From: engineering manager
To: design team
Subject: kick-off, robotic lawn mower with a roofed charging dock

A garden-tool brand wants a robotic mower for family gardens, built by us and sold under its name. Its customers won't bury a boundary wire, so the machine finds its way by sight. Plan for 50,000 a year.

**Work**
- Lawns up to 500 m², all cut once within an 8-hour day.
- Cutting width at least 200 mm.
- Cutting height from 35 mm or lower to 70 mm or higher, in steps of 10 mm or less, set by hand without tools.
- Slopes up to 40%.

**Size and mass**
- Mower at most 450 wide, 680 long and 320 mm high.
- Dock at most 500 wide, 850 long and 400 mm high.
- Mower, dock and mains adapter together: 13.8 kg.

**Given by the brand**
- An 18 V, 4 Ah battery pack, 100 x 42 x 72 mm, and a 21 V, 3 A adapter. The mower runs for one hour at an average of 70 W.
- Navigation modules: a camera that looks all round from the top, a fisheye camera and a depth sensor that look forward, and a 6 W computer.

**Surroundings**
- The mower withstands hose jets (IPX6).
- Mower and dock stand outdoors in sun and rain for five seasons.
- The all-round camera must stay clear without the owner wiping it.

**Safety**
- EN 50636-2-107 applies. The blades stand still within 2 s when someone presses stop, or lifts the nose or the tail.
- A slow touch on the nose or the front flanks registers below 40 N.

**Cost**
- 230 euros ex works, complete with dock and adapter. The brand would rather lose a powered comfort feature than miss this.

Processes and suppliers are open.

The designer's answer:

**What the lawn asks of the drive**

A 220 mm cut at 0.5 m/s covers 0.22 x 0.5 x 3600 = 396 m²/h. Overlap and turns leave perhaps 60%, or 240 m²/h, so 500 m² takes three runs. Each recharge takes 4 Ah / 3 A = 1.3 h plus the slow end of the charge. The whole job fits into about 6.5 hours.

I take the mower as 10 kg. On a 40% slope gravity pulls with 36 N, and rolling through grass adds about 9 N. On 224 mm wheels that is 45 x 0.112 / 2 = 2.5 N m each. A 20 W motor at 4,600 rpm gives 0.041 N m, and a 100:1 planetary reducer at about 75% makes 3 N m of it.

Two driven rear wheels and two free casters let the mower turn on the spot. Four wheels with steering would need another actuator, which the cost aim rules out. The motors lie on the axle line and the battery behind it, so weight rests on the driven tyres. I estimate 70 to 75 N on them when climbing, so they need a grip of about 0.6. Hence two staggered rows of 20 lugs, 9 mm high.

The 12 mm axle runs in two 6001 bearings. If the mower drops on one wheel with three times its weight, 300 N acts 28.5 mm outside the outer bearing's middle. That gives 8.55 N m / 170 mm³ = 50 MPa, which stainless 303 bears easily. A 4 mm cross pin turns the wheel. At 6 N m peak it sees 500 N on each shear plane, or 40 MPa.

**Blades that give way**

A rigid steel bar, 220 x 20 x 2 mm, weighs 69 g and puts all of that into a stone. I prefer a disc with three swinging blades of 2.5 g each. At 2,600 rpm each pulls outward with 0.0025 x 272² x 0.092 = 17 N, enough to stand straight in grass and still fold back. The motor drives the disc directly. With about 0.0007 kg m² turning, 0.3 N m brakes it in about 0.65 s.

The tips stay about 158 mm behind the nose and 90 mm inside the flanks. A shield travels with the disc, and its side combs reach 6 mm below the blades at every height of cut.

**Fifty millimetres in one turn of a dial**

A motor for the height is the comfort feature I give up for cost. A hand-turned screw would need several turns, and its knob couldn't point at a scale. So the dial turns a helical cam that lifts the cutter 50 mm in 315 degrees, with eleven marks 5 mm apart. The carrier slides on two steel rods.

The ramp is too steep to hold by friction. The cutter's 10 N turn the cam back with 10 x 9.1 mm = 0.09 N m. A sprung ball of 15 to 30 N in 45 degree notches at 20 mm radius holds 0.3 to 0.6 N m, and a hand still turns that easily. Only weight brings the cutter down, so its rubber bellows must be soft: eight folds with a wall of 1 mm.

**One dry room**

Separate sealed boxes for controller, motors and computer would multiply seals and plugs. I put them in one PC-ABS tub with 3.5 mm walls under one lid. The gasket is closed-cell foam, 3 mm squeezed to 2, because firm rubber would bow the lid between its 14 screws, which all stand outside the seal. Lip seals close the wheel axles and the cutter's shaft, the bellows closes the moving cutter, an O-ring the dial's shaft, and caps the caster stems.

The cameras sit above this room, behind open grilles and louvres, so each group gets its own sealed case. The computer sits on a finned aluminium spreader.

**Feeling a touch and a lift**

The whole cover could float as the bumper, but cameras and charging plates would then move with it. Instead a separate PP band round the nose rides on four posts of the tub. Two springs draw V-shaped holes onto the posts and so centre it. Each has 0.9 mm wire, 10.1 mm mean diameter and nine coils, hence 0.62 N/mm. Together they push 12 N at rest and 27 N after 12 mm. Magnets on the bumper work Hall sensors through the tub's wall, so nothing pierces it.

Each caster drops 5 mm when the nose is lifted, and a magnet on its stem reports it the same way. An inertial sensor on the controller notices a lifted tail.

**A dock that cleans**

The mower drives in nose first. Sprung contacts press down on two plates beside its head, and the dock powers them only while it senses the mower. The roof carries a brush whose two rows of tufts reach 7 and 15 mm below the camera dome's top, so every docking wipes the dome.

**Making 50,000 a year**

At this volume a 40,000 euro mould costs 0.80 euros a mower in its first year, so nearly all large pieces are injection moulded. Each material follows its duty:
- ASA for the upper covers, the tower and the roof, which take most of the sun
- PP for bumper, wheels and dock plate
- glass-filled nylon for forks, carrier, shield and disc
- acetal for the cam
- TPE moulded over wheels and casters

Moulding asks for draft, even walls and openings along the draw. Blades are stamped and hardened, gaskets die-cut, axles turned, caster pins headed, and the hub and spreader die-cast. Motors, bearings, seals, pack and modules are bought.

**Putting it together, and opening it again**

Casters, drives and cutter lift go into the tub first, then boards and harness, then the lid. The battery enters from below behind a hatch with six screws. Motor leads stay inside, and the cutter's has a slack loop. The top is built aside. Its leads end in three keyed plugs on the lid, long enough to connect while it hangs above. Dial, bumper, rear band, wheels and blades follow.

One screw frees each blade. Reaching the electronics means taking off dial, bumper and rear band first, because bumper and rear band hide the shell's screws. I accept that for a repair that should be rare.

**Check against the brief**

- Area: met by calculation, about 6.5 h; the 60% is to be tested.
- Cutting width: met, 220 mm over the tips.
- Cutting height: met, 30 to 80 mm in 5 mm steps.
- Slope: torque met, 2.5 of 3 N m; grip on wet grass to be tested.
- Mower size: met, 400 x 605 x 288 mm.
- Dock size: met, 442 x 742 x 342 mm.
- Mass: I estimate 12.7 kg without the adapter, which leaves it 1.1 kg; to be weighed.
- Running time: missed as the pack ages. 18 x 4 = 72 Wh against 70 holds on paper for a new pack, which is to be tested, but below 97% of its capacity the pack falls short of the hour. So before release I need 5 Ah in the same case from the brand: 18 x 5 = 90 Wh would last the hour until the pack is down to 78% of its capacity, at a higher price and with a longer charge. The brand has yet to say whether it can supply such a pack, and what it would cost. The model still has the 4 Ah pack.
- Given modules and pack: all placed. The adapter plugs into the dock's inlet.
- IPX6: to be tested. The dock is not sealed; its board stands under a canopy.
- Five seasons: to be tested.
- Clear camera: to be tested. The brush doesn't reach the front window, which has only the visor above it.
- Blade stop: met by calculation, 0.65 s while the controller brakes. If it fails, a circuit waits 1 s before it shorts the motor; that case, and how soon a lifted nose or tail is noticed, are to be tested.
- EN 50636-2-107: to be tested. The underside is open, so the foot probe decides.
- Touch: 12 to 27 N at the nose, met. A side push up the 45 degree Vs starts at about 26 N with friction, and the springs raise that to about 37 N over the 4.2 mm of sway, so it stays below 40 N if the Hall sensors switch within that sway. Their switching point has to be worked out, and more sensitive ones chosen if it comes late. Corners and the rear ends of the flanks are to be tested.
- Cost: not costed; a priced parts list has to be set against the 230 euros before release. The hand dial, direct cutter drive, single sealed tub and moulded pieces serve it.

Two more points stay open. The bumper takes up 0.24 J, while the mower carries 1.25 J at full speed, so the cameras must slow it to about 0.2 m/s before contact, which is still to be proven. And packed grass could hold the cutter up, since only its weight lowers it. If mowing trials show that, the carrier needs a return spring, which isn't in the model yet.

design.py (build123d, millimetres) builds the pieces and their assembly, and ends with product, the parts list, where each made piece names the folder of its shop programs. Its other words: bodies: what moves as one, the first standing still; joins: how the copies of a body hold; joints: a tree, each at 0 in the pose drawn; stops: copies that meet at the end of a range; couples: gears, screws, belts and cables; followers: pushed along until they touch; springs: their two ends; cables: drawn only; order: each copy with the way it comes from, and how far; show: about six seconds of the product at work; slings: cloth or cord fast to two bodies; bends: pressed aside as the other moves; yearly: how many are made in a year; spec: the ratings, loads, sizes and flows of such a product; drives: what moves each axis; tools: tool points with their payload; unit: two parts of one bought reducer or screw. Part 1 of 4:

FILE: design.py
"""Robotic lawn mower with roofed dock. x is the mower's right, y its forward direction; y = 0 is the drive axle."""
import math
from collections import Counter, defaultdict
from functools import cache

from build123d import *


CUT = Mode.SUBTRACT
STOUT, WALL, THIN, RIB = 3.5, 3, 2.6, 1.9  # walls of the chassis, of covers and of small mouldings; ribs
DRAFT, RIB_ROOT = 0.65, 0.9  # the radius at the roots of bosses and tall ribs; between walls it is half the wall
GROUND = 16  # the dock's deck, on which the mower stands
SEAM_Z, TAIL_Z = 154, 177  # lower edges of the white shell, ahead of the wheels and behind them
SHUT_OFF = 4  # the lean of an edge along which the halves of a mould shut on each other
GATE_SINK = 0.8  # depth of the pocket that takes the stub of a neighbour's gate
PILOT = {2.2: 1.7, 2.9: 2.3, 3.5: 2.8, 4.2: 3.4}  # cored holes for screws that form their own thread

# Drive wheels
WHEEL_R, TYRE_R, RIM_R = 112, 103, 99.2
AXLE_Z = GROUND + WHEEL_R
TYRE_IN, TYRE_OUT, HALF_WIDTH = 140, 187, 200
LUGS, LUG_LENGTH, LUG_ROOT, LUG_TIP = 20, 21, 6, 1.6
COVER_R, FACETS = 91, 5

# White shell, right half, from the tail to the nose: top of the upright band, crease of the fender, outer and inner edge of the
# shoulder, edge of the top panel, and how far the flank bulges below and above the crease
SHELL_FLANK = [
    ((119, -161, 190), (116, -158, 236), (114, -156, 268), (106, -143, 270), (96, -119, 260), 0, 0),
    ((140, -146, 190), (126, -141, 238), (116, -131, 270), (107, -122, 271), (98, -103, 262), -0.5, -0.5),
    ((153, -106, 213), (132, -100, 246), (119, -96, 272), (110, -92, 273), (100, -78, 265), -1, -1),
    ((159, -60, 250), (138, -58, 261), (123, -52, 274), (114, -50, 275), (103, -44, 267), -1, -1),
    ((166, -19, 265), (142, -14, 269), (127, -6, 276), (117, -5, 277), (106, -2, 270), -0.5, -0.6),
    ((174, 22, 266), (145, 30, 271), (129, 40, 277), (120, 40, 278), (109, 40, 272), 0, -0.5),
    ((183, 62, 254), (148, 76, 269), (131, 89, 277), (122, 89, 278), (111, 89, 273), 1, -0.4),
    ((188, 102, 227), (155, 127, 263), (132, 140, 275), (124, 140, 276), (113, 140, 272), 2, 0),
    ((189, 152, 203), (166, 185, 252), (133, 191, 271), (126, 191, 273), (116, 191, 268), 3, 0.8),
    ((189, 222, 186), (175, 242, 233), (135, 253, 260), (129, 252, 264), (120, 250, 261), 2, 2),
    ((187, 290, 173), (181, 297, 204), (139, 308, 243), (133, 306, 248), (125, 303, 247), 0.8, 4),
    ((184, 344, 168), (180, 343, 184), (143, 348, 224), (137, 344, 231), (130, 340, 233), 0.3, 4),
    ((173, 386, 167), (169, 382, 181), (140, 372, 212), (134, 366, 220), (128, 360, 224), 0.2, 2),
    ((144, 412, 167), (141, 406, 180), (124, 386, 208), (119, 378, 217), (115, 372, 221), 0.2, 1),
    ((88, 424, 167), (87, 417, 179), (80, 397, 208), (78, 388, 217), (77, 382, 221), 0.2, 0.6),
    ((0, 428, 167), (0, 421, 179), (0, 402, 208), (0, 393, 217), (0, 387, 221), 0.2, 0.6)]
SHELL_TAIL = [
    ((0, -158, 190), (0, -153, 224), (0, -148, 252), (0, -143, 257), (0, -137, 261), 0, 0),
    ((55, -157, 190), (53, -152, 224), (52, -147, 252), (51, -142, 257), (50, -135, 261), 0, 0),
    ((96, -154, 190), (94, -149, 224), (91, -144, 251), (89, -137, 256), (86, -127, 260), 0, 0),
    ((103, -161, 190), (103, -158, 236), (103, -156, 268), (101, -146, 268), (92, -124, 260), 0, 0)]
ARCH_R, ARCH_TAIL = 131, (-137, TAIL_Z)
SHELL_LIP = 17
PANEL_GAP = 0.8
PANEL_SCREWS = [(62, -122, 250), (97, 10, 259), (106, 170, 258), (115, 312, 233)]  # x, y, top of the shell's tab
SHELL_SCREWS = [(111, -128, 234), (166, 245, 213), (60, 402, 183.3)]  # x, y, foot of the shell's boss
SHELL_LUGS = [(-66, 22, 5), (0, 24, 5), (90, 22, 7.5)]  # the lid's lug under each: the way it points, its reach from the wall, half the gap between its gussets
LUG = [(-16, -22), (9, -8, 6), (9, 8, 6), (-16, 22)]

# Top panel: y, height of the crown, ridge x, foot of the ridge (x, z), height at the outer edge
PANEL_ROWS = [(-146, 261, 84, 90, 257.4, 257), (-118, 264.5, 81, 87, 260.4, 259), (-60, 270.5, 74, 80, 266, 265), (26, 276, 69, 75, 270.5, 270), (120, 279.5, 69, 75, 273, 272),
              (205, 281, 71, 78, 271, 266), (260, 281, 77, 85, 263, 258), (305, 281, 84, 90, 250, 245), (345, 280.5, 82, 87, 235, 230), (392, 279.5, 78, 83, 217, 211), (420, 279, 76, 82, 207, 200)]
CROWN = 2.2  # fall of the top over 70 to each side
HOOD_Y, HOOD_X, VISOR_X, VISOR_Y, NOTCH_Y = 26, 65, 75, 408, 314
HOOD_SCREWS, HOOD_SEAT = [(56, 45), (56, 160), (56, 295)], 262
INSET = [(93, 262, 3), (116, 268, 3), (125, 345, 3), (94, 352, 3)]  # the sunk field with louvres on each side of the head
LOUVRES, LOUVRE_PITCH, FLUTES, FLUTE_PITCH = 5, 4.5, 9, 4.2  # slots in its front half, fine grooves across the rear

# Controls
DIAL_Y, DIAL_R, DIAL_TOP, SCALE_W, SCALE_Z = 71, 25, 288, 82, 271
MARKS, MARK_ANGLE, MARK_STEP, MARK_SET = 11, 31.5, 5, 4  # 30 to 80 mm of cut; the dial stands at 50
GUTTER_Y, GUTTER_W, GUTTER_L, GUTTER_Z = 130, 80, 60, 276.3  # the sunk strip that leads rain from the keypad to the dial's well
RAIN_Y, RAIN_X, RAIN_Z, STUD_R, STUD_RIM, STUD_DOME = 128, 8, GUTTER_Z + 0.6, 4.2, 0.8, 2.2
STUD_SHANK = [(0, -10), (1.6, -10), (2, -9.3), (2, 0)]
KEYPAD_Y, KEYPAD_W, KEYPAD_L, KEYPAD_Z = 186, 82, 78, GUTTER_Z + 0.2
KEYS, KEYS_Y = (-22, 0, 22), 171
WELL_GAP, WELL_ROOT = 0.5, 0.6  # room round scale plate and keypad for the stubs of their gates, and the radius at the floors of the wells
DISPLAY_Y, DISPLAY_W, DISPLAY_L = 199, 58, 26
STOP_Y, STOP_W, STOP_L, STOP_TOP, STOP_FLOOR, STOP_TRAVEL, STOP_POST, STOP_MAGNET = 250, 80, 41, 291, 264.2, 6, 14, 30
KEY_BOARD_Z, KEY_BOARD_SCREWS, KEY_PLUG, RAIN_PAD_Y = 258.4, [(36, 136), (36, 219)], (34, 246), 141
KEY_BOX = [(47.8, 115.5, 4), (47.8, 263.4, 4), (20.5, 263.4, 4), (20.5, 240, 2)]  # the stop key's well drains through the notch
KEY_BOX_Z, KEY_BOX_T, SUMP, SUMP_Z = 251.4, 2, (20.6, 27.6, 1), 238  # the sump takes the key board's plug
DOME_Y, DOME_R, COLLAR_Z, DOME_TOP = 333, 24, 287, 304
CAMERA_Z, CAMERA_SCREW = 266, 23
CASE, CASE_SCREW, CASE_PILOT, CASE_COVER_T, DOME_CASE_Z, HEAD_CASE_Y = (58, 37, 3), 33.5, 13, 2, 255, 360  # the sealed cases of the cameras, and their rims
GROMMET_HOLE, O_RING_SEAT = 16, (7.6, 1.2)  # a lead's plug passes the hole; seat of a 4 x 1.5 O-ring

# Sensor head
HEAD_BACK, HEAD_FOOT, HEAD_TOP, HEAD_LEAN, FACE_Y, EYE_Z = 366, 212, 273.5, 15.5, 380, 250
WINDOW_W, WINDOW_H, WINDOW_Z, WINDOW_T = 86, 45, 247, 2
GRILLE_X, GRILLE_W, GRILLE_Z, GRILLE_PITCH, GRILLE_SLOTS = 62, 21, 229, 3.8, 9
FISHEYE_X, DEPTH_X = 17, -13
EYES_X = (FISHEYE_X + DEPTH_X) / 2
SENSOR_Y, SENSOR_SCREW, SPEAKER = 376, 13, (-62, 374, 243)
HEAD_SCREW, HEAD_SEAT = (44, 370.5), 265
WING_Z, WING_T, WING_HOLE, WING_SCREWS = 270, 1.21, 2.5, [(60, 328), (60, 356)]
WING = [(52, 318, 2), (95, 318, 3), (95, 372, 6), (87, 403, 4), (76, 403, 2), (76, 365, 2), (52, 365, 2)]

# Bumper, right half: upper edge (x, y) and crease (x, y, z)
BUMPER_SIDE = [((191, 124), (199, 124, 120)), ((190.5, 178), (199, 178, 121)), ((190, 206), (199, 206, 103))]
BUMPER_CORNER = [((188, 290), (198, 294, 103)), ((185, 345), (196, 354, 103)), ((174, 387), (183, 401, 103)), ((145, 413), (150, 430, 104))]
BUMPER_NOSE = [((102, 423), (104, 438, 129)), ((0, 429), (0, 443, 129))]
BUMPER_LOW, BUMPER_TOP = ((100, 71), (480, 81)), 151
BUMPER_TRAVEL, BUMPER_SWAY, BUMPER_POST = 12, 4.2, 7.8  # it gives backward, and to either side
COMB_PITCH, COMB_SLOT, COMB_SLOTS, COMB_TOP, COMB_EDGE, COMB_TEETH = 6.6, 2.6, 34, 116, 95, 84
BUMPER_GUIDES = [(157, 195), (156, 371)]
BUMPER_SPRING_X, BUMPER_SPRING_Z, BUMPER_SPRING_Y, BUMPER_MAGNET = 94, 140, (381, 415), (78, 399)
BAND_Z, BAND_SCREW = 133, (85, -120)

# Chassis
TUB = [(116, -110, 24), (116, 128, 40), (142, 168, 40), (142, 380, 26)]
TUB_LOW, TUB_HIGH, TUB_STEP, RIM_Z, FLANGE, SEAL_GAP = 78, 128, 50, 178, 16, 2.3
LID_Z = RIM_Z + SEAL_GAP
GROOVE_Z, LID_SEAL, LID_SEAL_T = LID_Z - 2, (-2.4, 0.8), 3  # floor of the gasket's groove; the foam's edges, inset from the tub's outline, and its thickness
LID_SCREWS = [(40, -120), (126, -70), (126, 85), (152, 222), (152, 312), (114, 390), (25, 390)]
BOSS_FOOT = 163
LID_LOW, LID_HIGH = 201, 250
SOCKETS, SOCKET_HOLE = {"Key": (30, 280, 0), "Charge": (-30, 280, 180), "Sensor": (0, 308, 90)}, 12.3  # in the lid: x, y, and the way each plug's lead points
SOCKET_FLANGE, SOCKET_BACK, PLUG_ELBOW, PLUG_ARM = 2.5, 12, 14, 18
TURRET = (124, 196, 20, 0, 132)
VENT, ANTENNA = (86, -60), (-86, 292)
COMBS, LANE_Z, LANES = (125, 246), 163, [(66, 4), (73, 2), (78, 2), (95, 4), (102, 4)]  # cross ribs, and the x and width of their slots for the cables
GUARD_R, GUARD_Z = 121, 76
BAY_Y, PACK, PACK_X, STRAP_Z, STRAP_SCREW, STRAP_T = -62, (100, 42, 72), 11, 88, 69.5, 1.21
BAY_MOUTH, PLUG_ROOM, PACK_SOCKET = 158, (28, -50), (-53, BAY_Y - 11, 120)  # the room beside the pack: width and x; the socket in its ceiling
HATCH_SCREWS = [(x, BAY_Y + s * 35) for x in (-62, 0, 62) for s in (-1, 1)]
BOARD_Z, BOARD_SCREWS = 173, [(38, -56), (78, 34)]
BOARD_T, CONTROLLER = 1.6, (172, 107, 4, 0, -12.5)
PLUGS = {"battery": (14, -66, (0, -1)), "wheel": (86, -32, (1, 0)), "lift": (86, 6, (1, 0)), "bumper": (86, 19, (1, 0)),
         "cutter": (-39, 41, (0, 1)), "computer": (-60, 41, (0, 1)), "keys": (39, 41, (0, 1)), "charge": (64, 41, (0, 1))}  # mouths on the controller's edges, and the way they face
SPREADER_Y, SPREADER_Z, SPREADER_T, SPREADER_SCREW, MODULE_SCREW = 305, 146, 3, (50, 38), (32, 22)
CHIP_W, CHIP_GAP = 22, 1  # the vision computer's chip, and the room under it to which the 1.25 thermal pad is squeezed

# Wheel drives, along the axle
PAD_X, PAD_D, PAD_SCREW, HOUSING_T, SPIGOT_R, GEAR_FACE, GEAR_SCREW_R = 127, 65, 28, 3.4, 28, 108, 23.5
GLAND_R, GLAND_X, LEAD_IN = 30, (PAD_X - 5, PAD_X - 2), 20  # seat of a 56 x 2.5 O-ring in the tub, and the angle of its mouth (ISO 3601-2)
MOTOR_BACK, MOTOR_FACE, AXLE_START, RATIO = 16, 62, 93, 100
BEARING_X, SEAL_X, SEAL_D, HUB_X, NUT_X, AXLE_END = (114, 131), 141, 17, 152, 174, 190
BEARING_SEAT, DRIVE_PIN, DRIVE_PIN_X = 27.96, (4, 32), 156  # two 6001 bearings; an ISO 2338 pin takes the torque into the wheel

# Casters
CASTER_X, CASTER_Y, TRAIL, ROLLER_R, ROLLER_W, TREAD = 121, 344, 20, 42, 50, 3
ROLLER_Z = GROUND + ROLLER_R
FORK_TOP, SOCKET_TOP, CASTER_DROP, LIFT_BOARD_Z = 119, 156, 5, 172
CROWN_Z, LEG_X, LEG_T, STEM_TOP, PIN_D, STEM_D = 105, 27, 4, 167, 7.96, 7.8  # the stem falls freely through its pressed bushes
STEM_KNURL = (2, 12)  # from the stem's head: the diamond knurl round which the fork is moulded
BUMP_BOARD, HALL_SCREW, HALL_REACH = (78, 364, 149), 15, 7

# Cutter and its lift
DISC_Y, BLADE_Z = 175, GROUND + 30 + MARK_SET * MARK_STEP
DISC_R, PIVOT_R, BLADE_L, BLADE_W, BLADE_T = 97, 86, 35, 18, 0.61  # the tips sweep 220
HUB_Z, HUB_SCREW_R, CUP_Z, MOTOR_Z, MOTOR_SCREW_R, CUP_R = BLADE_Z + 17, 14, BLADE_Z + 31, BLADE_Z + 41, 19, 32
BLADE_HOLE, SHIELD_R, HUB_BORE, HUB_LEDGE, HUB_TOP, CUTTER_SHAFT = 11.4, 118, 8.04, HUB_Z + 3.9, CUP_Z - 0.8, 10
FINGERS, FINGER_PITCH, FINGER_Z = 21, 6, BLADE_Z - 6  # the comb on each side of the shield
WELL_R, WELL_TOP, WELL_SCREW_R, ARM_Z = 48, 164, 57, 194
FOLDS, FOLD_W = 8, 2.7  # the bellows' folds and the radial width of their 1 mm wall; in EPDM of 50 Shore A they let the cutter sink by its weight
GUIDE_X, GUIDE_Y, GUIDE_FOOT, GUIDE_TOP = 38, 118, TUB_HIGH + STOUT, LID_HIGH - STOUT - 1.5
BRACE_X, BRACE_END, BRACE_H = 36, 8, 11  # the ribs that tie the carrier's guides, level with their tops, to the sides of its cup
CAM_Z, CAM_R, NOSE_Z, NOSE_R, DETENT_R, DETENT_BALL = 158, 25, 192, 2.2, 20, 6
PLUNGER_D, PLUNGER_L, PLUNGER_TOP = 8, 16, CAM_Z - 0.7
LEAD = 360 * MARK_STEP / MARK_ANGLE
SHAFT_FOOT, SHAFT_TOP, CAM_HUB_TOP, KNOB_FOOT, GLAND_Z = 146, 281, 178, 264, 236
ROD_D, ROD_CHAMFER, SHAFT_FLAT, GUIDE_BORE = 7.938, 0.6, 3, 8.2  # 5/16 inch bright bar
CAM_FLAT, DIAL_BORE, KNURL_D = 2, 7, 7.08

# Dock
PLATE = [(223, -170, 52), (210, 250, 30), (200, 272, 30), (191, 572, 30)]
CURB = [(213, 147, 8), (210, 250, 30), (200, 272, 30), (191, 572, 30)]
LANE = [(205, 130, 1), (186, 168, 30), (181, 420, 40)]  # the casters swivel between the curbs
DECK_Z, CURB_LOW, CURB_TOP, RIB_PITCH, RIB_X, RIB_END = 13, 31, 52, 18.6, 37, 92
ANCHOR = (145, -100)
TOWER_SIDE = [(497, 40, 0), (479, 252, 24), (335, 255, 0), (335, 291, 0), (525, 293, 66), (558, 40, 0)]
TOWER_PLAN = [(162.5, 600, 0), (160, 412, 30), (146, 360, 12), (120, 346, 8), (101, 353, 8), (98, 424, 1)]
TOWER_SEAM = [(558, 7), (521.8, 284.3, 62), (464, 287.8), (464, 340), (620, 340), (620, 7)]  # it leans 3.5 degrees where the mould shuts
COVER_GAP, COVER_RISE = 0.4, 0.7  # the seam is wider on top, where the heights of both mouldings add up
TOWER_SLOT, SLOT_FLOOR, TOWER_BEVEL = (10, 2.4, 1.1, 514, 203), 156.2, 2.5
TOWER_FEET, FOOT_Z, FOOT_END, COVER_SCREWS = [(149, 506), (149, 541)], 62, 548, [(110, 522, 84), (135, 510, 220)]
DOCK_BOARD, INLET = (36, 506, 165, 16), (0, 540, 100)  # the board's screws: x, y, middle z, half their height
CANOPY = [(48, 138), (48, 203, 6), (0, 217, 6), (-48, 203, 6), (-48, 138)]  # over the dock's board
CANOPY_END, DOCK_NOSE, DOCK_NOSE_Y = 529, (60, 24, 6, 0, 122), 445  # the nose trips the bumper of a mower that overruns
CHEEK, CHEEK_Z = [(108, 353), (87.5, 386, 20), (87, 431), (108, 431)], 261  # it steers the sensor head between the arms
REFLECTOR = (121, 158, 56, 96)  # middle x and z, width, height
CONTACT_PATH = [(426, 289), (426, 276), (418, 276), (367, WING_Z + WING_T + 0.31), (352, 279.6)]  # y and z; it presses down on the charging plate
CONTACT_T, CONTACT_W, CONTACT_BEND, CONTACT_SCREW, CONTACT_WIRE = 0.76, 16, 1.6, (90, 283.5), 84
ROOF = [(151, 261, 26), (159, 455, 30)]
ROOF_Z, ROOF_TOP, ROOF_SCREW, ROOF_SEAT = 328, 342, (128, 384), 304
BRUSH_Y, BRUSH_Z, TUFT_PITCH, HOLDER_SCREW, HOLDER_SLOT = 276, 320, 9, (47, 278), 55
BRUSH_ROWS = [(BRUSH_Y - 6, 9, 297), (BRUSH_Y + 6, 8, COLLAR_Z + 2)]  # y, tufts, tips: the second row wipes the dome's flanks


def both(points):
    """Each place on the right, and its twin on the left."""
    return [(s * p[0], *p[1:]) for p in points for s in (1, -1)]


def whole(half):
    """The corners of a symmetric outline from those of its right half."""
    return [*half, *[(-p[0], *p[1:]) for p in half[::-1] if p[0]]]


def polar(r, degrees, x=0, y=0):
    return x + r * math.cos(math.radians(degrees)), y + r * math.sin(math.radians(degrees))


def tan(degrees):
    return math.tan(math.radians(degrees))


def oblong(w, l, r, x=0, y=0):
    return [(x + i * w / 2, y + j * l / 2, r) for i, j in ((1, -1), (1, 1), (-1, 1), (-1, -1))]


def outline(corners, inset=0, plane=Plane.XY):
    """A sketch through corners (u, v) or (u, v, radius), drawn inset from them."""
    points = [Vector(c[0], c[1]) for c in corners]
    turn = math.copysign(1, sum(a.cross(b).Z for a, b in zip(points, points[1:] + points[:1])))
    arcs = []
    for k, (p, corner) in enumerate(zip(points, corners)):
        a, b = (p - points[k - 1]).normalized(), (points[(k + 1) % len(points)] - p).normalized()
        p += Vector(-(a + b).Y, (a + b).X) * (turn * inset / (1 + a.dot(b)))
        r = max(corner[2] - inset * turn * math.copysign(1, a.cross(b).Z), 0.5) if len(corner) > 2 and corner[2] else 0
        half = math.radians(a.get_angle(b)) / 2
        arcs.append((p - a * r * math.tan(half), p + (b - a).normalized() * r * (1 / math.cos(half) - 1), p + b * r * math.tan(half)) if r else (p, p, p))
    edges = []
    for arc, following in zip(arcs, arcs[1:] + arcs[:1]):
        edges += [Edge.make_three_point_arc(*arc)] if (arc[0] - arc[2]).length > 1e-6 else []
        edges += [Edge.make_line(arc[2], following[0])] if (arc[2] - following[0]).length > 1e-6 else []
    return Face(Wire(edges)).moved(plane.location)


def prism(corners, start, end, draft=0, inset=0, plane=Plane.XY):
    """An outline drawn out from start to end along the plane's normal; with draft it narrows on the way."""
    face, way = outline(corners, inset, plane.offset(start)), plane.z_dir * (end - start)
    if not draft:
        return Solid.extrude(face, way)
    far = outline(corners, inset + abs(end - start) * tan(draft), plane.offset(end))
    sides = [Face(Wire.make_polygon([a @ 0, a @ 1, b @ 1, b @ 0])) if a.geom_type == GeomType.LINE else Shell.make_loft([Wire([a]), Wire([b])], True).face()
             for a, b in zip(face.edges(), far.edges())]
    return Solid(Shell([face, far, *sides])).fix()


SIDE = Plane.YZ  # sketches in (y, z), drawn out along x
FRONT = Plane.XZ  # sketches in (x, z), drawn out along -y


def block(x0, x1, y0, y1, z0, z1):
    return Solid.make_box(abs(x1 - x0), abs(y1 - y0), abs(z1 - z0), Plane((min(x0, x1), min(y0, y1), min(z0, z1))))


def pin(d, start, end, u=0, v=0, draft=0, plane=Plane.XY):
    """A round of diameter d at start; with draft it narrows toward end, with a negative one it widens."""
    base = Plane(plane.from_local_coords((u, v, start)), x_dir=plane.x_dir, z_dir=plane.z_dir * math.copysign(1, end - start))
    length = abs(end - start)
    return Solid.make_cone(d / 2, d / 2 - length * tan(draft), length, base) if draft else Solid.make_cylinder(d / 2, length, base)


def boss(screw, tip, root, u, v, plane=Plane.XY):
    return pin(2 * screw + 0.4, tip, root, u, v, -DRAFT, plane)


def pilot(screw, tip, floor, u, v, plane=Plane.XY):
    return pin(PILOT[screw], tip, floor, u, v, DRAFT, plane)


def rib(x0, x1, y0, y1, tip, root, thick=RIB):
    """A drafted rib along x or y, as thick as that at its tip."""
    return prism(oblong(abs(x1 - x0) + thick, abs(y1 - y0) + thick, 0, (x0 + x1) / 2, (y0 + y1) / 2), tip, root, -DRAFT)


def turned(profile, x=0, y=0):
    """A profile of corners (r, z) or (r, z, radius) revolved about z."""
    return Solid.revolve(outline(profile, 0, Plane.XZ), 360, Axis.Z).moved(Location((x, y, 0)))


def footed(d, tip, floor, x=0, y=0, draft=DRAFT):
    """A boss of diameter d at its tip that stands on a level floor, with its root rounded."""
    r, under = d / 2 + abs(tip - floor) * tan(draft), floor - math.copysign(1, tip - floor)
    return turned([(0, under), (r + RIB_ROOT + 0.1, under), (r + RIB_ROOT + 0.1, floor), (r, floor, RIB_ROOT), (d / 2, tip), (0, tip)], x, y)


def ring(d0, d1, z0, z1, x=0, y=0):
    return turned([(d0 / 2, z0), (d1 / 2, z0), (d1 / 2, z1), (d0 / 2, z1)], x, y)


def spun(shape, count, start=0):
    return [shape.rotate(Axis.Z, start + 360 * k / count) for k in range(count)]


def corners_of(shape, sense, among=None):
    """The edges of a shape, or those among some, that are sharp outside (1) or inside (-1) corners."""
    sides = defaultdict(list)
    for face in shape.faces():
        for edge in face.edges():
            if among is None or edge in among:
                sides[edge].append(face.normal_at(edge @ 0.5))
    return ShapeList(edge for edge, normals in sides.items() if len(normals) == 2 and sense * normals[0].cross(normals[1]).dot(edge % 0.5) > 0.5)


def roots(builder):
    """The sharp inside corners that the builder's last step has left."""
    return corners_of(builder.part, -1, set(builder.edges(Select.LAST)))


def rounded(solid, radius, z):
    """A solid with its edges at that height rounded."""
    return solid.fillet(radius, solid.edges().filter_by_position(Axis.Z, z - 0.01, z + 0.01))


def rail(points, steps):
    return Edge.make_spline(points, parameters=steps) if len(points) > 2 else Edge.make_line(*points)


def stretches(points, steps, ruled):
    """The rail through points; a long one of a ruled face in several pieces."""
    line, cuts = rail(points, steps), [*range(0, len(points) - 2, 4), len(points) - 1]
    if len(points) < 30 or not ruled:
        return [line]
    return [Edge.make_spline(points[p:q + 1], [line.derivative_at(points[k], 1) for k in (p, q)], parameters=steps[p:q + 1], scale=False) for p, q in zip(cuts, cuts[1:])]


def paces(run):
    steps = [0]
    for a, b in zip(run, run[1:]):
        steps.append(steps[-1] + (sum((p - q).length for p, q in zip(a, b)) / len(a)) ** 0.75)
    return steps


def skin(sections, creases=(), bulges=(), looped=False, closed=True):
    """A solid lofted through sections, with a crease along each of their points but those in bulges, and across the sections in creases.
    looped: the last section joins the first. closed: each section's last point joins its first. Flat faces shut what stays open."""
    sections = sections + sections[:1] * looped
    marks, count, faces = sorted({0, *creases, len(sections) - 1}), len(sections[0]), []
    corners = [j for j in range(count) if j not in bulges] + [count] * closed
    for a, b in zip(marks, marks[1:]):
        run = sections[a:b + 1]
        for i, j in zip(corners, corners[1:]):
            for rails in zip(*[stretches([s[k % count] for s in run], paces(run), j == i + 1) for k in range(i, j + 1)]):
                faces += Shell.make_loft([Wire([edge]) for edge in rails]).faces()
    faces = Shell(faces).faces()
    free = [edge for edge, uses in Counter(e for f in faces for e in f.edges()).items() if uses == 1]
    solid = Solid(Shell([*faces, *[Face(wire) for wire in Wire.combine(free, 1e-4)]]))
    return solid.fix()


def sunk(sections, depth, creases=(), bulges=(), looped=False):
    """The sections of the surface that lies depth under the one through these."""
    count, result = len(sections), []
    for i, section in enumerate(sections):
        before = sections[i - 1] if i or looped else section
        after = sections[(i + 1) % count] if i < count - 1 or looped else section
        points = []
        for j, p in enumerate(section):
            along = [v.normalized() for v in (p - before[j], after[j] - p) if v.length]
            across = [v.normalized() for v in (p - section[max(j - 1, 0)], section[min(j + 1, len(section) - 1)] - p) if v.length]
            along = along if i in creases else [sum(along, Vector())]
            across = [sum(across, Vector())] if j in bulges else across
            normals = [v.cross(u).normalized() for u in along for v in across]
            shift = sum(normals, Vector()).normalized() * depth
            for _ in range(12):
                shift += sum((n * (depth - n.dot(shift)) for n in normals), Vector()) / len(normals)
            if not looped and i in (0, count - 1):
                shift -= along[0] * (shift.Y / along[0].Y)
            points.append(p + shift)
        result.append([(points[j - 1] + points[j + 1]) / 2 if j in bulges and i in creases else p for j, p in enumerate(points)])
    return result


def coved(section, j, radius, flat):
    """A section with three points of an arc, or of its chord, in place of its corner j."""
    p = section[j]
    a, b = (section[j - 1] - p).normalized(), (section[j + 1] - p).normalized()
    half = math.radians(a.get_angle(b)) / 2
    back = min(radius / math.tan(half), 0.65 * (section[j - 1] - p).length)
    middle = (a + b) * back / 2 if flat else (a + b).normalized() * back * (1 - math.sin(half)) / math.cos(half)
    return [*section[:j], p + a * back, p + middle, p + b * back, *section[j + 1:]]


def walled(sections, wall, creases=(), bulges=(), looped=False, cove=None):
    """A wall under these sections. cove: the corner, past their bulges, that is rounded on its inside."""
    inside, inner_bulges = sunk(sections, wall, creases, bulges, looped), list(bulges)
    if cove:
        inside, inner_bulges = [coved(s, cove, wall / 2, i in creases) for i, s in enumerate(inside)], [*bulges, cove + 1]
    last = len(sections[0]) + len(inside[0]) - 1
    return skin([a + b[::-1] for a, b in zip(sections, inside)], creases, [*bulges, *[last - j for j in inner_bulges]], looped)


def flipped(section):
    return [Vector(-p.X, p.Y, p.Z) for p in section]


def outward(sections, i, j):
    """The level direction that points away from a ring of sections."""
    way = sum(((b[j] - a[j]).normalized() for a, b in ((sections[i - 1], sections[i]), (sections[i], sections[(i + 1) % len(sections)]))), Vector())
    return Vector(way.Y, -way.X).normalized()


# ---------------------------------------------------------------- covers

SHELL_BULGES = (2, 4)
SHELL_CREASES = [0, *[2 * len(SHELL_FLANK) - 2 + k for k in (0, 1, 2, 6, 7)]]


@cache
def shell_sections():
    """Once round the shell, anticlockwise from the right tail pillar."""
    def points(row):
        return [Vector(p) for p in row[:5]]
    flank, tail = [points(r) for r in SHELL_FLANK], [points(r) for r in SHELL_TAIL]
    rings = flank + [flipped(s) for s in flank[-2::-1]] + [flipped(s) for s in tail[:0:-1]] + tail
    rows = SHELL_FLANK + SHELL_FLANK[-2::-1] + SHELL_TAIL[:0:-1] + SHELL_TAIL
    sections = []
    for i, ((band, crease, shoulder, inner, edge), row) in enumerate(zip(rings, rows)):
        out = outward(rings, i, 0)
        along = Vector(-out.Y, out.X)
        swell = [(a + b) / 2 + along.cross(b - a).normalized() * bulge for a, b, bulge in ((band, crease, row[5]), (crease, shoulder, row[6]))]
        foot = Vector(band.X, band.Y, SEAM_Z - 6) + out * (band.Z - SEAM_Z + 6) * tan(2)
        sections.append([foot, band, swell[0], crease, swell[1], shoulder, inner, edge, edge - outward(rings, i, 4) * 0.9 - Vector(0, 0, SHELL_LIP)])
    return sections


@cache
def shell_room(depth=WALL / 2):
    """All that lies under the middle of the shell's wall."""
    sections = sunk(shell_sections(), depth, SHELL_CREASES, SHELL_BULGES, True)
    return skin([[Vector(s[0].X, s[0].Y, SEAM_Z - 4), *s[1:-1], Vector(s[-1].X, s[-1].Y, LID_LOW)] for s in sections], SHELL_CREASES, SHELL_BULGES, True, False)


def under_shell(rise=0):
    """What lies below the shell's lower edge, with the wheel arch."""
    r, front = ARCH_R + rise, math.sqrt((ARCH_R + rise) ** 2 - (SEAM_Z + rise - AXLE_Z) ** 2)
    start = polar(r, 151, 0, AXLE_Z)
    edges = [Edge.make_three_point_arc(start, (0, AXLE_Z + r), (front, SEAM_Z + rise)),
             *Wire.make_polygon([(front, SEAM_Z + rise), (600, SEAM_Z + rise), (600, 0), (-300, 0), (-300, TAIL_Z + rise), (ARCH_TAIL[0], TAIL_Z + rise)], False).edges(),
             Edge.make_three_point_arc((ARCH_TAIL[0], TAIL_Z + rise), (-123 - rise / 2, TAIL_Z + 3.6 + rise), start)]
    return Solid.extrude(Face(Wire(edges)).moved(SIDE.offset(-300).location), (600, 0, 0)) - block(-115, 115, -100, 100, LID_LOW - 1, 300)


def shell_opening(gap, z0, z1):
    sections = [[s[-2]] for s in shell_sections()]
    plan = [s[0] - outward(sections, i, 0) * gap for i, s in enumerate(sections)]
    marks, loop, full = SHELL_CREASES + [len(plan)], plan + plan[:1], shell_sections() + shell_sections()[:1]
    edges = [rail([Vector(p.X, p.Y, z0) for p in loop[a:b + 1]], paces(full[a:b + 1])) for a, b in zip(marks, marks[1:])]
    return Solid.extrude(Face(Wire(edges)), (0, 0, z1 - z0))


def panel_tab(x, y, z, depth=WALL):
    return pin(27, z - depth, z, x, y, 2) & shell_opening(-1.2, 190, 300)


def make_shell():
    with BuildPart() as shell:
        add(walled(shell_sections(), WALL, SHELL_CREASES, SHELL_BULGES, True, cove=7))  # rounded behind the lip
        add(under_shell(), mode=CUT)
        add([panel_tab(*at) for at in both(PANEL_SCREWS)])
        fillet([edge for edge in roots(shell) if any(abs(edge.center().Z - z) < 0.01 for *_, z in PANEL_SCREWS)], RIB_ROOT)
        add([boss(4.2, z, 280, x, y) & shell_room() for x, y, z in both(SHELL_SCREWS)])
        fillet([edge for edge in roots(shell) if edge.center().Y > 0], RIB_ROOT)  # the rear pair stand in the corners of the tail pillars
        add([pilot(4.2, z, 280, x, y) & shell_room(WALL - 0.3) for x, y, z in both(SHELL_SCREWS)], mode=CUT)
        add([pin(4, z - 4, z + 1, x, y) for x, y, z in both(PANEL_SCREWS)], mode=CUT)
    return shell.part


def crown(x, top):
    return top - CROWN * (x / 70) ** 2


@cache
def panel_sections():
    return [[Vector(p[0], y, p[1]) for p in whole([(150, edge_z - (foot_z - edge_z) * 0.8), (foot_x, foot_z), (ridge, crown(ridge, top)), (0, top)])]
            for y, top, ridge, foot_x, foot_z, edge_z in PANEL_ROWS]


def beneath(sections, depth, bulge):
    """All that lies more than depth under a cover's top."""
    return skin([[Vector(s[0].X, s[0].Y, 180), *s, Vector(s[-1].X, s[-1].Y, 180)] for s in sunk(sections, depth, (), (bulge,))], (), (bulge + 1,))


@cache
def under_panel(depth=WALL / 2):
    return beneath(panel_sections(), depth, 3)


def hood_plan():
    return whole([(HOOD_X, HOOD_Y, 2), (HOOD_X, NOTCH_Y, 0), (VISOR_X, NOTCH_Y, 0), (VISOR_X, VISOR_Y - 3, 5), (30, VISOR_Y + 1, 60)])


def hood_tab(x, y, z0=HOOD_SEAT - WALL, z1=HOOD_SEAT):
    return prism(oblong(17, 17.6, 1, math.copysign(HOOD_X - 7.4, x), y), z0, z1)


def tab_hanger(x, y):
    x, foot = math.copysign(HOOD_X + 0.7, x), HOOD_SEAT - WALL
    return prism(oblong(3.4, 30, 0, x, y), foot, 290, -1) & prism(oblong(9, 18.4, 0, x, y), foot, 290, -SHUT_OFF)


def hood_opening():
    """The room for the hood, and the notch for the charging plates."""
    return [prism(hood_plan(), 300, HOOD_SEAT - WALL - 1, 1, -1), prism(oblong(240, 110, 0, 0, NOTCH_Y + 54.5), WING_Z - 0.3, 300, -SHUT_OFF)]


def make_top_panel():
    with BuildPart() as panel:
        add(walled(panel_sections(), WALL, (), (3,)))
        add(shell_opening(PANEL_GAP, 190, 300), mode=Mode.INTERSECT)
        add([tab_hanger(x, y) & under_panel() for x, y in both(HOOD_SCREWS)])
        add([boss(3.5, z, 280, x, y) & under_panel() for x, y, z in both(PANEL_SCREWS)])
        fillet(roots(panel), RIB_ROOT)
        add([pilot(3.5, z, 280, x, y) & under_panel(WALL - 0.3) for x, y, z in both(PANEL_SCREWS)], mode=CUT)
        add(hood_opening(), mode=CUT)
        add(block(-87.5, 87.5, HEAD_BACK - 0.4, 420, 190, 300), mode=CUT)  # room for the sensor head
        add([hood_tab(x, y) for x, y in both(HOOD_SCREWS)])
        add([pin(4, HOOD_SEAT - 4, HOOD_SEAT + 1, x, y) for x, y in both(HOOD_SCREWS)], mode=CUT)
        for side in (1, -1):
            add(prism([(side * x, y, r) for x, y, r in INSET], 200, 290) - under_panel(0.7), mode=CUT)
            add([prism(oblong(2, 24, 0.9, side * (99 + LOUVRE_PITCH * k), 330), 200, 290) for k in range(LOUVRES)], mode=CUT)
            flute = prism(oblong(20, 1.8, 0.8), 200, 290).rotate(Axis.Z, -side * 25)
            add(Compound([Pos(side * (105.5 + 0.25 * k), 274 + FLUTE_PITCH * k) * flute for k in range(FLUTES)]) - under_panel(1.2), mode=CUT)
    return panel.part


def hood_sections():
    return [[Vector(x, y, crown(x, top)) for x in (90, 0, -90)] for y, top, *_ in PANEL_ROWS]


@cache
def under_hood(depth=WALL / 2):
    return beneath(hood_sections(), depth, 1)


# Wells in the hood: outline and floor
GUTTER = (oblong(GUTTER_W, GUTTER_L, 1, 0, GUTTER_Y), GUTTER_Z)
STOP_WELL = (oblong(STOP_W + 0.8, STOP_L + 0.8, 7.4, 0, STOP_Y), STOP_FLOOR)
HOOD_WELLS = [(oblong(SCALE_W, SCALE_W, 8, 0, DIAL_Y), SCALE_Z - 1.5), GUTTER, (oblong(KEYPAD_W, KEYPAD_L, 6, 0, KEYPAD_Y), KEYPAD_Z - 1.5), STOP_WELL]
HOOD_BOSSES = [*[(3.5, x, y, HOOD_SEAT) for x, y in both(HOOD_SCREWS)], *[(3.5, x, y, HEAD_SEAT) for x, y in both([HEAD_SCREW])],
               *[(2.9, x, y, KEY_BOARD_Z + BOARD_T) for x, y in both(KEY_BOARD_SCREWS)],
               *[(2.9, x, DOME_Y, z) for x, z in both([(CAMERA_SCREW, CAMERA_Z), (CASE_SCREW, DOME_CASE_Z)])]]


def camera_case(rim, root, u, v, plane=Plane.XY):
    """The wall round a camera, which its cover shuts."""
    corners = oblong(*CASE, u, v)
    return prism(corners, rim, root, -DRAFT, -RIB, plane) - prism(corners, rim, root, DRAFT, 0, plane)


def o_ring_seat(x, y, z):
    return pin(O_RING_SEAT[0], z - O_RING_SEAT[1], z, x, y)


def well_wall(corners, floor, grow=0):
    return prism(corners, floor - 2.4 - grow, 290, -1, -2.2 - grow)


def make_hood():
    with BuildPart() as hood:
        add(walled(hood_sections(), WALL, (), (1,)))
        add(prism(hood_plan(), 260, 300), mode=Mode.INTERSECT)
        skirt = prism(hood_plan(), 272, 290, inset=0.3) - prism(hood_plan(), 270, 291, inset=2.3) - block(-90, 90, 0, NOTCH_Y + 3, 260, 300)
        add(skirt & under_hood())
        add([well_wall(*well) & under_hood() for well in HOOD_WELLS[::2]])
        fillet(roots(hood), RIB_ROOT)
        add([well_wall(*well) & under_hood() for well in HOOD_WELLS[1::2]])
        add([camera_case(DOME_CASE_Z, 290, 0, DOME_Y) & under_hood(), *[boss(screw, z, 290, x, y) & under_hood() for screw, x, y, z in HOOD_BOSSES if screw > 3]])
        fillet(roots(hood), RIB_ROOT)
        add([boss(screw, z, 290, x, y) & under_hood() for screw, x, y, z in HOOD_BOSSES if screw < 3])
        add([boss(2.9, WING_Z + WING_T, 290, x, y) & under_hood() for x, y in both(WING_SCREWS)])
        add([pilot(2.2, WING_Z + WING_T, WING_Z + 6.6, x, y) for x, y in both(WING_SCREWS)], mode=CUT)
        add([pin(7.5, RAIN_Z - 7, GUTTER_Z - 1, x, RAIN_Y, -1) for x in (RAIN_X, -RAIN_X)])
        add([rounded(prism(corners, floor, 290, -1), WELL_ROOT, floor) for corners, floor in HOOD_WELLS], mode=CUT)
        add(prism(oblong(31, 14, 6.9, 0, RAIN_Y), GUTTER_Z, RAIN_Z, 10))  # the rain studs' island
        add([pilot(screw, z, KEYPAD_Z - 3.6 if (abs(x), y) in KEY_BOARD_SCREWS else 290, x, y) & under_hood(WALL - 0.3) for screw, x, y, z in HOOD_BOSSES], mode=CUT)
        add(turned([(DOME_R + 0.1, 279.5), (DOME_R + 3.2, 279.5), (DOME_R + 2.6, COLLAR_Z, 1), (DOME_R + 0.2, COLLAR_Z)], 0, DOME_Y))
        add([pin(2 * DOME_R + 0.2, 280, 283, 0, DOME_Y), pin(34, 270, 281, 0, DOME_Y)], mode=CUT)
        add(prism(oblong(3, 5, 1, DOME_R - 1.5, DOME_Y), 280, 280 - GATE_SINK), mode=CUT)  # room for the stub of the dome's gate
        add([pin(17, 260, 275, 0, DIAL_Y), prism(oblong(DISPLAY_W - 5, DISPLAY_L - 5, 1, 0, DISPLAY_Y), 265, KEYPAD_Z)], mode=CUT)
        add([pin(13, 265, KEYPAD_Z, x, KEYS_Y) for x in KEYS] + [pin(7.3, 260, 275, x, STOP_Y) for x in (STOP_POST, -STOP_POST)], mode=CUT)
        add(pin(5, 260, 275, 0, STOP_Y + 12), mode=CUT)  # drain
        add([cut for x in (RAIN_X, -RAIN_X) for cut in (pin(3.9, 265, 280, x, RAIN_Y), o_ring_seat(x, RAIN_Y, RAIN_Z))], mode=CUT)
    return hood.part


def make_camera_cover():
    with BuildPart() as cover:
        add([prism(oblong(*CASE), 0, CASE_COVER_T, inset=-RIB), prism(oblong(2 * CASE_SCREW + 8, 8, 3.9), 0, CASE_COVER_T)])
        add(prism(oblong(*CASE), 0, -1.5, 3, 0.2) - prism(oblong(*CASE), 0, -1.5, -3, 1.5))  # the lip that centres it
        add([pin(GROMMET_HOLE, -1, 3)] + [pin(3.2, -1, 3, x, 0) for x in (CASE_SCREW, -CASE_SCREW)], mode=CUT)
    return cover.part


def box_wells(grow=0):
    return [pin(6.4 + 2 * grow, KEY_BOARD_Z - KEY_BOX_T + grow, KEY_BOX_Z, x, y, -2) for x, y in both(KEY_BOARD_SCREWS)]


def key_box_body(inset=0):
    return prism(whole(KEY_BOX), 285, KEY_BOX_Z + inset, 1, inset)


def key_sump(grow=0):
    return prism(oblong(*SUMP, *KEY_PLUG), KEY_BOX_Z + KEY_BOX_T + 1, SUMP_Z - grow, 1, -grow)


def make_key_box():
    with BuildPart() as box:
        add([key_box_body() & under_hood(WALL), key_sump(KEY_BOX_T)])
        fillet(roots(box), 0.6)
        add([well_wall(*STOP_WELL), well_wall(*GUTTER)], mode=CUT)
        add([rounded(key_box_body(KEY_BOX_T), KEY_BOX_T / 2, KEY_BOX_Z + KEY_BOX_T), rounded(key_sump(), 0.7, SUMP_Z)], mode=CUT)
        add(box_wells(KEY_BOX_T))
        fillet(roots(box), KEY_BOX_T / 2)
        add([rounded(well, 0.5, well.bounding_box().max.Z) for well in box_wells()] + [pin(3.2, KEY_BOX_Z, KEY_BOARD_Z, x, y) for x, y in both(KEY_BOARD_SCREWS)], mode=CUT)
        add(pin(GROMMET_HOLE, SUMP_Z - KEY_BOX_T, SUMP_Z, *KEY_PLUG), mode=CUT)
    return box.part


def make_scale_plate():
    with BuildPart() as plate:
        extrude(outline(oblong(SCALE_W - 2 * WELL_GAP, SCALE_W - 2 * WELL_GAP, 8 - WELL_GAP)), 1.5)
        add(pin(2 * DIAL_R + 3, -1, 2), mode=CUT)
        with BuildSketch(Plane.XY.offset(1.5)):
            Circle(29.4)
            Circle(28.4, mode=CUT)
            with PolarLocations(31, MARKS, 90 + MARK_ANGLE * 5, -MARK_ANGLE * MARKS):
                Rectangle(4.4, 1)
        extrude(amount=-0.35, mode=CUT)
    return plate.part


def dial_core():
    return pin(DIAL_BORE - 0.6, KNOB_FOOT, DIAL_TOP - 2.4, draft=1)


GRIP = [(7.5, -23, 7), (5.5, 23, 5), (-5.5, 23, 5), (-7.5, -23, 7)]


def make_dial():
    top, turn = DIAL_TOP, MARK_ANGLE * (5 - MARK_SET)
    with BuildPart() as dial:
        add(turned([(0, SCALE_Z), (DIAL_R, SCALE_Z), (DIAL_R - 0.1, SCALE_Z + 2.4, 0.8), (0, SCALE_Z + 2.4)]))  # 1.5 clear of the well's floor and of the scale
        grip = prism(GRIP, SCALE_Z, top, 1.5)
        add(grip.fillet(1.2, grip.edges().group_by(Axis.Z)[-1]).rotate(Axis.Z, turn))
        fillet(roots(dial), 1)
        add(rounded(prism(GRIP, SCALE_Z - 2, top - 2.4, 1.5, 2.2), 1.1, top - 2.4).rotate(Axis.Z, turn), mode=CUT)
        add(pin(12, KNOB_FOOT, top - 2, draft=-DRAFT))
        add([dial_core(), turned([(0, KNOB_FOOT), (DIAL_BORE / 2, KNOB_FOOT), (DIAL_BORE / 2, SHAFT_TOP + 0.5), (0, SHAFT_TOP + 0.5 + DIAL_BORE / 2 * tan(31))])], mode=CUT)
        add(prism(oblong(1.6, 11, 0.7, 0, 14), top - 0.4, top + 1).rotate(Axis.Z, turn), mode=CUT)  # the pointer's line
    return dial.part


def make_keypad():
    with BuildPart() as pad:
        extrude(outline(oblong(KEYPAD_W - 2 * WELL_GAP, KEYPAD_L - 2 * WELL_GAP, 6 - WELL_GAP)), 1.5)
        for x in KEYS:
            add(turned([(0, 1), (7, 1), (7, 1.5), (5, 2.3, 3), (0, 2.3)], x, KEYS_Y - KEYPAD_Y))
            add(turned([(2, 0), (6.4, 0), (6.3, 0.85), (4.8, 1.5), (2.1, 1.5)], x, KEYS_Y - KEYPAD_Y), mode=CUT)  # the web that flexes
            add(pin(4.4, 2, KEY_BOARD_Z + BOARD_T + 5.5 - KEYPAD_Z + 1.5, x, KEYS_Y - KEYPAD_Y, 2))  # plunger
        add(prism(oblong(DISPLAY_W + 0.4, DISPLAY_L + 0.4, 1.2, 0, DISPLAY_Y - KEYPAD_Y), -1, 3), mode=CUT)
        add(prism(oblong(8, 2 * GATE_SINK, 0.5, 0, DISPLAY_Y - KEYPAD_Y - DISPLAY_L / 2), -1, 1), mode=CUT)  # room for the stub of the window's gate
    return pad.part


def make_display_window():
    with BuildPart() as window:
        extrude(outline(oblong(DISPLAY_W, DISPLAY_L, 1)), 1.2)
    return window.part


def make_stop_key():
    foot, roof = STOP_FLOOR + STOP_TRAVEL, STOP_TOP - THIN
    corners = oblong(STOP_W, STOP_L, 7)
    with BuildPart() as key:
        loft([outline(corners, inset, Plane.XY.offset(z)) for inset, z in ((0, foot), (0.3, STOP_TOP - 3), (3, STOP_TOP))], ruled=True)
        loft([outline(corners, inset, Plane.XY.offset(z)) for inset, z in ((2.2, foot), (2.5, roof - 1.5), (4, roof))], ruled=True, mode=CUT)
        for side in (1, -1):  # guide posts and magnet seats
            add([pin(6.8, STOP_FLOOR - 2.4, roof, side * STOP_POST, 0, -DRAFT), pin(11, foot + 0.5, roof, side * STOP_MAGNET, 0, -1)])
            fillet(roots(key), RIB_ROOT)
            add([pin(3.5, STOP_FLOOR - 2.4, STOP_FLOOR + 7, side * STOP_POST, 0, DRAFT), pilot(2.9, STOP_FLOOR + 7, roof, side * STOP_POST, 0)], mode=CUT)
            add([pin(8.06, foot + 5.5, foot, side * STOP_MAGNET, 0, -DRAFT), pin(6.4, foot, roof, side * STOP_MAGNET, 0, 1)], mode=CUT)
    return key.part


def make_rain_stud():
    with BuildPart() as stud:
        with BuildSketch(Plane.XZ):
            with BuildLine():
                Polyline((0, STUD_RIM + STUD_DOME), *STUD_SHANK, (STUD_R, 0), (STUD_R, STUD_RIM))
                EllipticalCenterArc((0, STUD_RIM), STUD_R, STUD_DOME, 0, arc_size=90)
            make_face()
        revolve(axis=Axis.Z)
    return stud.part


def dome_profile(inset):
    r, high = DOME_R - inset, DOME_TOP - 280 - inset
    return turned([(0, 0), (r, 0), (r - 0.1, high, r - 1.5), (0, high)])


def make_dome():
    with BuildPart() as dome:
        add(dome_profile(0))
        add(dome_profile(1.8), mode=CUT)
    return dome.part


def head_body(inset=0, back=0):
    def plan(z):
        rise = z - HEAD_FOOT
        front, side = FACE_Y + rise * tan(HEAD_LEAN), 86.8 - rise * tan(5)
        return outline(whole([(side + 0.6, HEAD_BACK - 14), (side - 1.2, front - 6.5, 4), (46, front, 0)]), inset, Plane.XY.offset(z)).outer_wire()
    return Solid.make_loft([plan(HEAD_FOOT - 1), plan(HEAD_TOP + 1)], True) & block(-100, 100, HEAD_BACK - back, 420, 190, 300)

def face_layer(corners, depth0, depth1):
    """An outline (x, z) drawn through the sensor head's face, between two depths."""
    slab = [(FACE_Y - depth + (z - HEAD_FOOT) * tan(HEAD_LEAN), z) for depth, z in ((depth0, 200), (depth0, 290), (depth1, 290), (depth1, 200))]
    return prism(corners, -420, -360, plane=FRONT) & prism(slab, -100, 100, plane=SIDE)


def make_sensor_head():
    pane = oblong(WINDOW_W + 0.4, WINDOW_H + 0.4, 2.2, 0, WINDOW_Z)
    posts = [(x, SENSOR_Y, EYE_Z + s * SENSOR_SCREW) for x in (FISHEYE_X, DEPTH_X) for s in (1, -1)] + [(EYES_X + s * CASE_SCREW, HEAD_CASE_Y, EYE_Z) for s in (1, -1)]
    with BuildPart() as head:
        add(head_body())
        add(head_body(THIN, 1), mode=CUT)
        add(face_layer(oblong(WINDOW_W + 4, WINDOW_H + 4, 3, 0, WINDOW_Z), 1, WINDOW_T + 2.2))
        add(camera_case(-HEAD_CASE_Y, -400, EYES_X, EYE_Z, FRONT) & head_body(WINDOW_T + 1, 7))
        add([boss(2.9, -y, -400, x, z, FRONT) & head_body(WINDOW_T + 1, 7) for x, y, z in posts])
        add([pilot(2.9, -y, -y - CASE_PILOT, x, z, FRONT) & head_body(WINDOW_T + 1.6, 7) for x, y, z in posts], mode=CUT)
        add([prism(oblong(14, THIN - 0.1, 0, x, HEAD_SEAT - THIN / 2), -HEAD_BACK, -410, -DRAFT, plane=FRONT) & head_body(THIN / 2) for x, _ in both([HEAD_SCREW])])
        add([face_layer(pane, -1, WINDOW_T), *[prism(oblong(4, 16, 1.9, x, y - 6), HEAD_SEAT - 4, HEAD_SEAT + 1) for x, y in both([HEAD_SCREW])]], mode=CUT)
        add(face_layer(oblong(11, 2 * GATE_SINK, 0.5, 0, WINDOW_Z + WINDOW_H / 2), -1, WINDOW_T), mode=CUT)  # room for the stub of the window's gate, under the visor
        add([pin(16, -375, -400, FISHEYE_X, EYE_Z, 0, FRONT), prism(oblong(22, 13, 3, DEPTH_X, EYE_Z), -400, -375, plane=FRONT)], mode=CUT)
        for side in (1, -1):
            add([prism(oblong(GRILLE_W, 1.8, 0.8, side * GRILLE_X, GRILLE_Z + k * GRILLE_PITCH), -410, -370, plane=FRONT) for k in range(GRILLE_SLOTS)], mode=CUT)
            add(block(side * 69, side * 100, 350, 420, WING_Z - 0.3, 300), mode=CUT)
        x, y, z = SPEAKER
        add((pin(21, -y, -400, x, z, -1, FRONT) - pin(17.5, -y, -400, x, z, 1, FRONT)) & head_body(THIN / 2))
        add(block(-100, 100, 350, 420, HEAD_FOOT, HEAD_TOP), mode=Mode.INTERSECT)
    return head.part


def make_sensor_window():
    with BuildPart() as window:
        add(face_layer(oblong(WINDOW_W, WINDOW_H, 2, 0, WINDOW_Z), 0, WINDOW_T))
    return window.part


def make_charging_plate():
    with BuildPart() as plate:
        extrude(outline(WING), WING_T)
        add([pin(WING_HOLE, -1, 3, x, y) for x, y in WING_SCREWS], mode=CUT)
    return plate.part


BUMPER_CREASES = [1, 2, 6, 7, 9, 10, 14, 15]


@cache
def bumper_sections():
    rows = BUMPER_SIDE + BUMPER_CORNER + BUMPER_NOSE
    half = [[Vector(*crease[:2], 68), Vector(crease), Vector(*top, BUMPER_TOP + 3)] for top, crease in rows]
    sections = half + [flipped(s) for s in half[-2::-1]]
    for i, s in enumerate(sections):
        s[0] += (outward(sections, i, 1) if 0 < i < len(sections) - 1 else Vector(math.copysign(1, s[0].X), 0)) * (s[1].Z - s[0].Z) * tan(1.2)
    return sections


@cache
def bumper_room():
    """All that lies inside the middle of the bumper's wall."""
    sections = sunk(bumper_sections(), WALL / 2, BUMPER_CREASES)
    rims = [[Vector(s[0].X, s[0].Y, 60), s[1], s[2], *[Vector(s[2].X * 0.6, 124 + (s[2].Y - 124) * 0.7, z) for z in (s[2].Z, 60)]] for s in sections]
    return skin(rims, BUMPER_CREASES)


def under_bumper(rise=0):
    return prism([*[(y, z + rise) for y, z in BUMPER_LOW], (480, 20), (100, 20)], -260, 260, plane=SIDE)


def comb_gaps():
    """The slots of the comb, and the notch in the lower edge below its short teeth."""
    gaps = []
    for k in range(COMB_SLOTS):
        x = (k - (COMB_SLOTS - 1) / 2) * COMB_PITCH
        top = min(COMB_TOP, COMB_TOP - (abs(x) - 88) * 0.9)
        gaps.append(prism([(x - COMB_SLOT / 2 - 0.55, 70), (x + COMB_SLOT / 2 + 0.55, 70), (x + COMB_SLOT / 2, top), (x - COMB_SLOT / 2, top)], -460, -415, plane=FRONT))
    for k in range(-4, 5):
        if k:
            x = math.copysign(abs(k) * 3 - 1.5, k) * COMB_PITCH
            gaps.append(prism(oblong(2 * COMB_PITCH, 45, 0, x, 437.5), COMB_EDGE, 60, -1))
    gaps += [prism([(s * 83, 70), (s * 122, 70), (s * 108, COMB_EDGE - 7), (s * 83, COMB_EDGE)], -460, -415, plane=FRONT) for s in (1, -1)]
    return [*gaps, block(-100, 100, 415, 460, 70, COMB_TEETH)]


MAGNET_FLOOR = BUMPER_TOP - 6


def guide_hole(x, y):
    """The springs draw its V onto the post and so centre the bumper; a push from the side rides up the V."""
    r = BUMPER_POST / 2
    wide, apex = r + BUMPER_SWAY, y - (r + 0.1) * math.sqrt(2)
    return [(x + u, v, r + 0.1) for u, v in whole([(0, apex), (wide, apex + wide), (wide, y + BUMPER_TRAVEL + r + 0.1)])]


def make_bumper():
    under = BUMPER_TOP - WALL
    with BuildPart() as bumper:
        add(walled(bumper_sections(), WALL, BUMPER_CREASES))
        add(bumper_room() & block(-250, 250, 150, 500, under, 160) - prism(whole([(146, 100), (146, 379.4 + BUMPER_TRAVEL, 26)]), 140, 170))  # flange; a hard knock lays it on the tub's nose
        add(block(-250, 250, 0, 500, BUMPER_TOP, 200), mode=CUT)
        add([under_bumper(), *comb_gaps()], mode=CUT)
        add([prism(guide_hole(x, y), under - 1, 160) for x, y in both(BUMPER_GUIDES)], mode=CUT)
        for side in (1, -1):  # pockets for the springs and magnets
            x, y = side * BUMPER_SPRING_X, BUMPER_SPRING_Y[1]
            add(prism(oblong(17, 10.8, 1, x, y - 2.6), under, BUMPER_SPRING_Z - 8, DRAFT))
            add(prism(oblong(12, 26, 0, x, y - 13), BUMPER_SPRING_Z + 12, 120, -DRAFT, 0.13), mode=CUT)
            x, y = side * BUMPER_MAGNET[0], BUMPER_MAGNET[1]
            add(pin(12, under, MAGNET_FLOOR - 2, x, y, 2))
            add(turned([(0, MAGNET_FLOOR), (3.9, MAGNET_FLOOR), (3.9, MAGNET_FLOOR + 5), (3.75, MAGNET_FLOOR + 5.3), (4.1, BUMPER_TOP), (0, BUMPER_TOP)], x, y), mode=CUT)  # a bead shuts the magnet in
    return bumper.part


BAND = whole([(96, -156, 0), (103, -161, 0), (119, -161, 0), (141, -146, 40), (153, -108, 0)]) + [(0, -159.5, 0)]
PLAQUES, PLAQUE_PITCH = 8, 23


def band_body(inset=0):
    return prism(BAND, TAIL_Z + 3, BAND_Z + inset, 1.5, inset)


def screw_well(x, y, mouth, seat, grow=0):
    """The hollow that takes a screw's head down to its seat; with grow, the wall round it."""
    return pin(9.4 + 2 * grow, seat + math.copysign(grow, seat - mouth), mouth, x, y, -1)


def make_rear_band():
    with BuildPart() as band:
        add(band_body())
        add(prism(BAND, TAIL_Z + 4, BAND_Z + WALL, 1.5, WALL), mode=CUT)
        add(block(-170, 170, -170, -117, 100, TAIL_Z - 0.6), mode=Mode.INTERSECT)
        add([screw_well(x, y, BAND_Z, BOSS_FOOT - WALL, WALL) for x, y in both([BAND_SCREW])])
        add([cut for x, y in both([BAND_SCREW]) for cut in (screw_well(x, y, BAND_Z - 1, BOSS_FOOT - WALL), pin(4.6, 150, 170, x, y))], mode=CUT)
        add([prism(oblong(20, 20, 3, (k - (PLAQUES - 1) / 2) * PLAQUE_PITCH, 158), 140, 170, plane=FRONT) - prism(BAND, TAIL_Z + 3, BAND_Z, 1.5, 0.6) for k in range(PLAQUES)], mode=CUT)
    return band.part


# ---------------------------------------------------------------- chassis

def tub_body(inset=0, top=RIM_Z):
    step = [(TUB_STEP - inset - 1.5, 60), (TUB_STEP - inset, TUB_HIGH + inset, 6 + inset), (420, TUB_HIGH + inset), (420, 60)]
    return prism(whole(TUB), top, TUB_LOW + inset, 1.5, inset - (top - RIM_Z) * tan(1.5)) - prism(step, -200, 200, plane=SIDE)


def battery_bay(grow=0):
    """The pocket for the pack, the room for its plug and the wider mouth for its strap; with grow, the wall round them."""
    w, l, h = PACK
    return [prism(oblong(wide, l + 3.4, 3, x, BAY_Y), TUB_LOW, top + grow, 1, -grow) for wide, x, top in ((w + 3.4, PACK_X, STRAP_Z + h), (*PLUG_ROOM, PACK_SOCKET[2]), (BAY_MOUTH, 0, STRAP_Z))]


def pillar(x, y, floor, top, grow=0):
    """The hollow under a tall screw boss; with grow, the wall round it."""
    return pin(3.4 + 2 * grow, top - 12 + grow, floor, x, y, -1.7)


LIFT_POSTS = both([(CASTER_X - HALL_REACH, CASTER_Y + s * HALL_SCREW) for s in (1, -1)])
BUMP_POSTS = both([(BUMP_BOARD[0] + s * HALL_SCREW, BUMP_BOARD[1]) for s in (1, -1)])
PILLARS = [*[(x, y, TUB_HIGH, LIFT_BOARD_Z) for x, y in LIFT_POSTS], *[(x, y, TUB_LOW, BOARD_Z) for x, y in both(BOARD_SCREWS[1:])]]
DISC = Pos(0, DISC_Y, 0)
WELL_SCREWS = [polar(WELL_SCREW_R, 30 + 60 * k, 0, DISC_Y) for k in range(6)]
SPREADER_POSTS = both([(SPREADER_SCREW[0], SPREADER_Y + s * SPREADER_SCREW[1]) for s in (1, -1)])
PAD_SCREWS = [(i * PAD_SCREW, j * PAD_SCREW) for i in (1, -1) for j in (1, -1)]
SIDES = [Pos(0, 0, AXLE_Z) * Rot(0, 0, turn) * SIDE.location for turn in (0, 180)]  # z runs out along each wheel's axle


def o_ring_gland():
    """The bore for a wheel drive's spigot, the seat of its O-ring and the lead-in, with its edges rounded."""
    floor, cone = GLAND_X
    mouth = GLAND_R + (PAD_X - cone) * tan(LEAD_IN)
    return turned([(0, 105), (SPIGOT_R + 0.15, 105), (SPIGOT_R + 0.15, floor), (GLAND_R, floor), (GLAND_R, cone, 0.5), (mouth, PAD_X, 0.5), (mouth + 1, PAD_X), (mouth + 1, PAD_X + 1), (0, PAD_X + 1)])
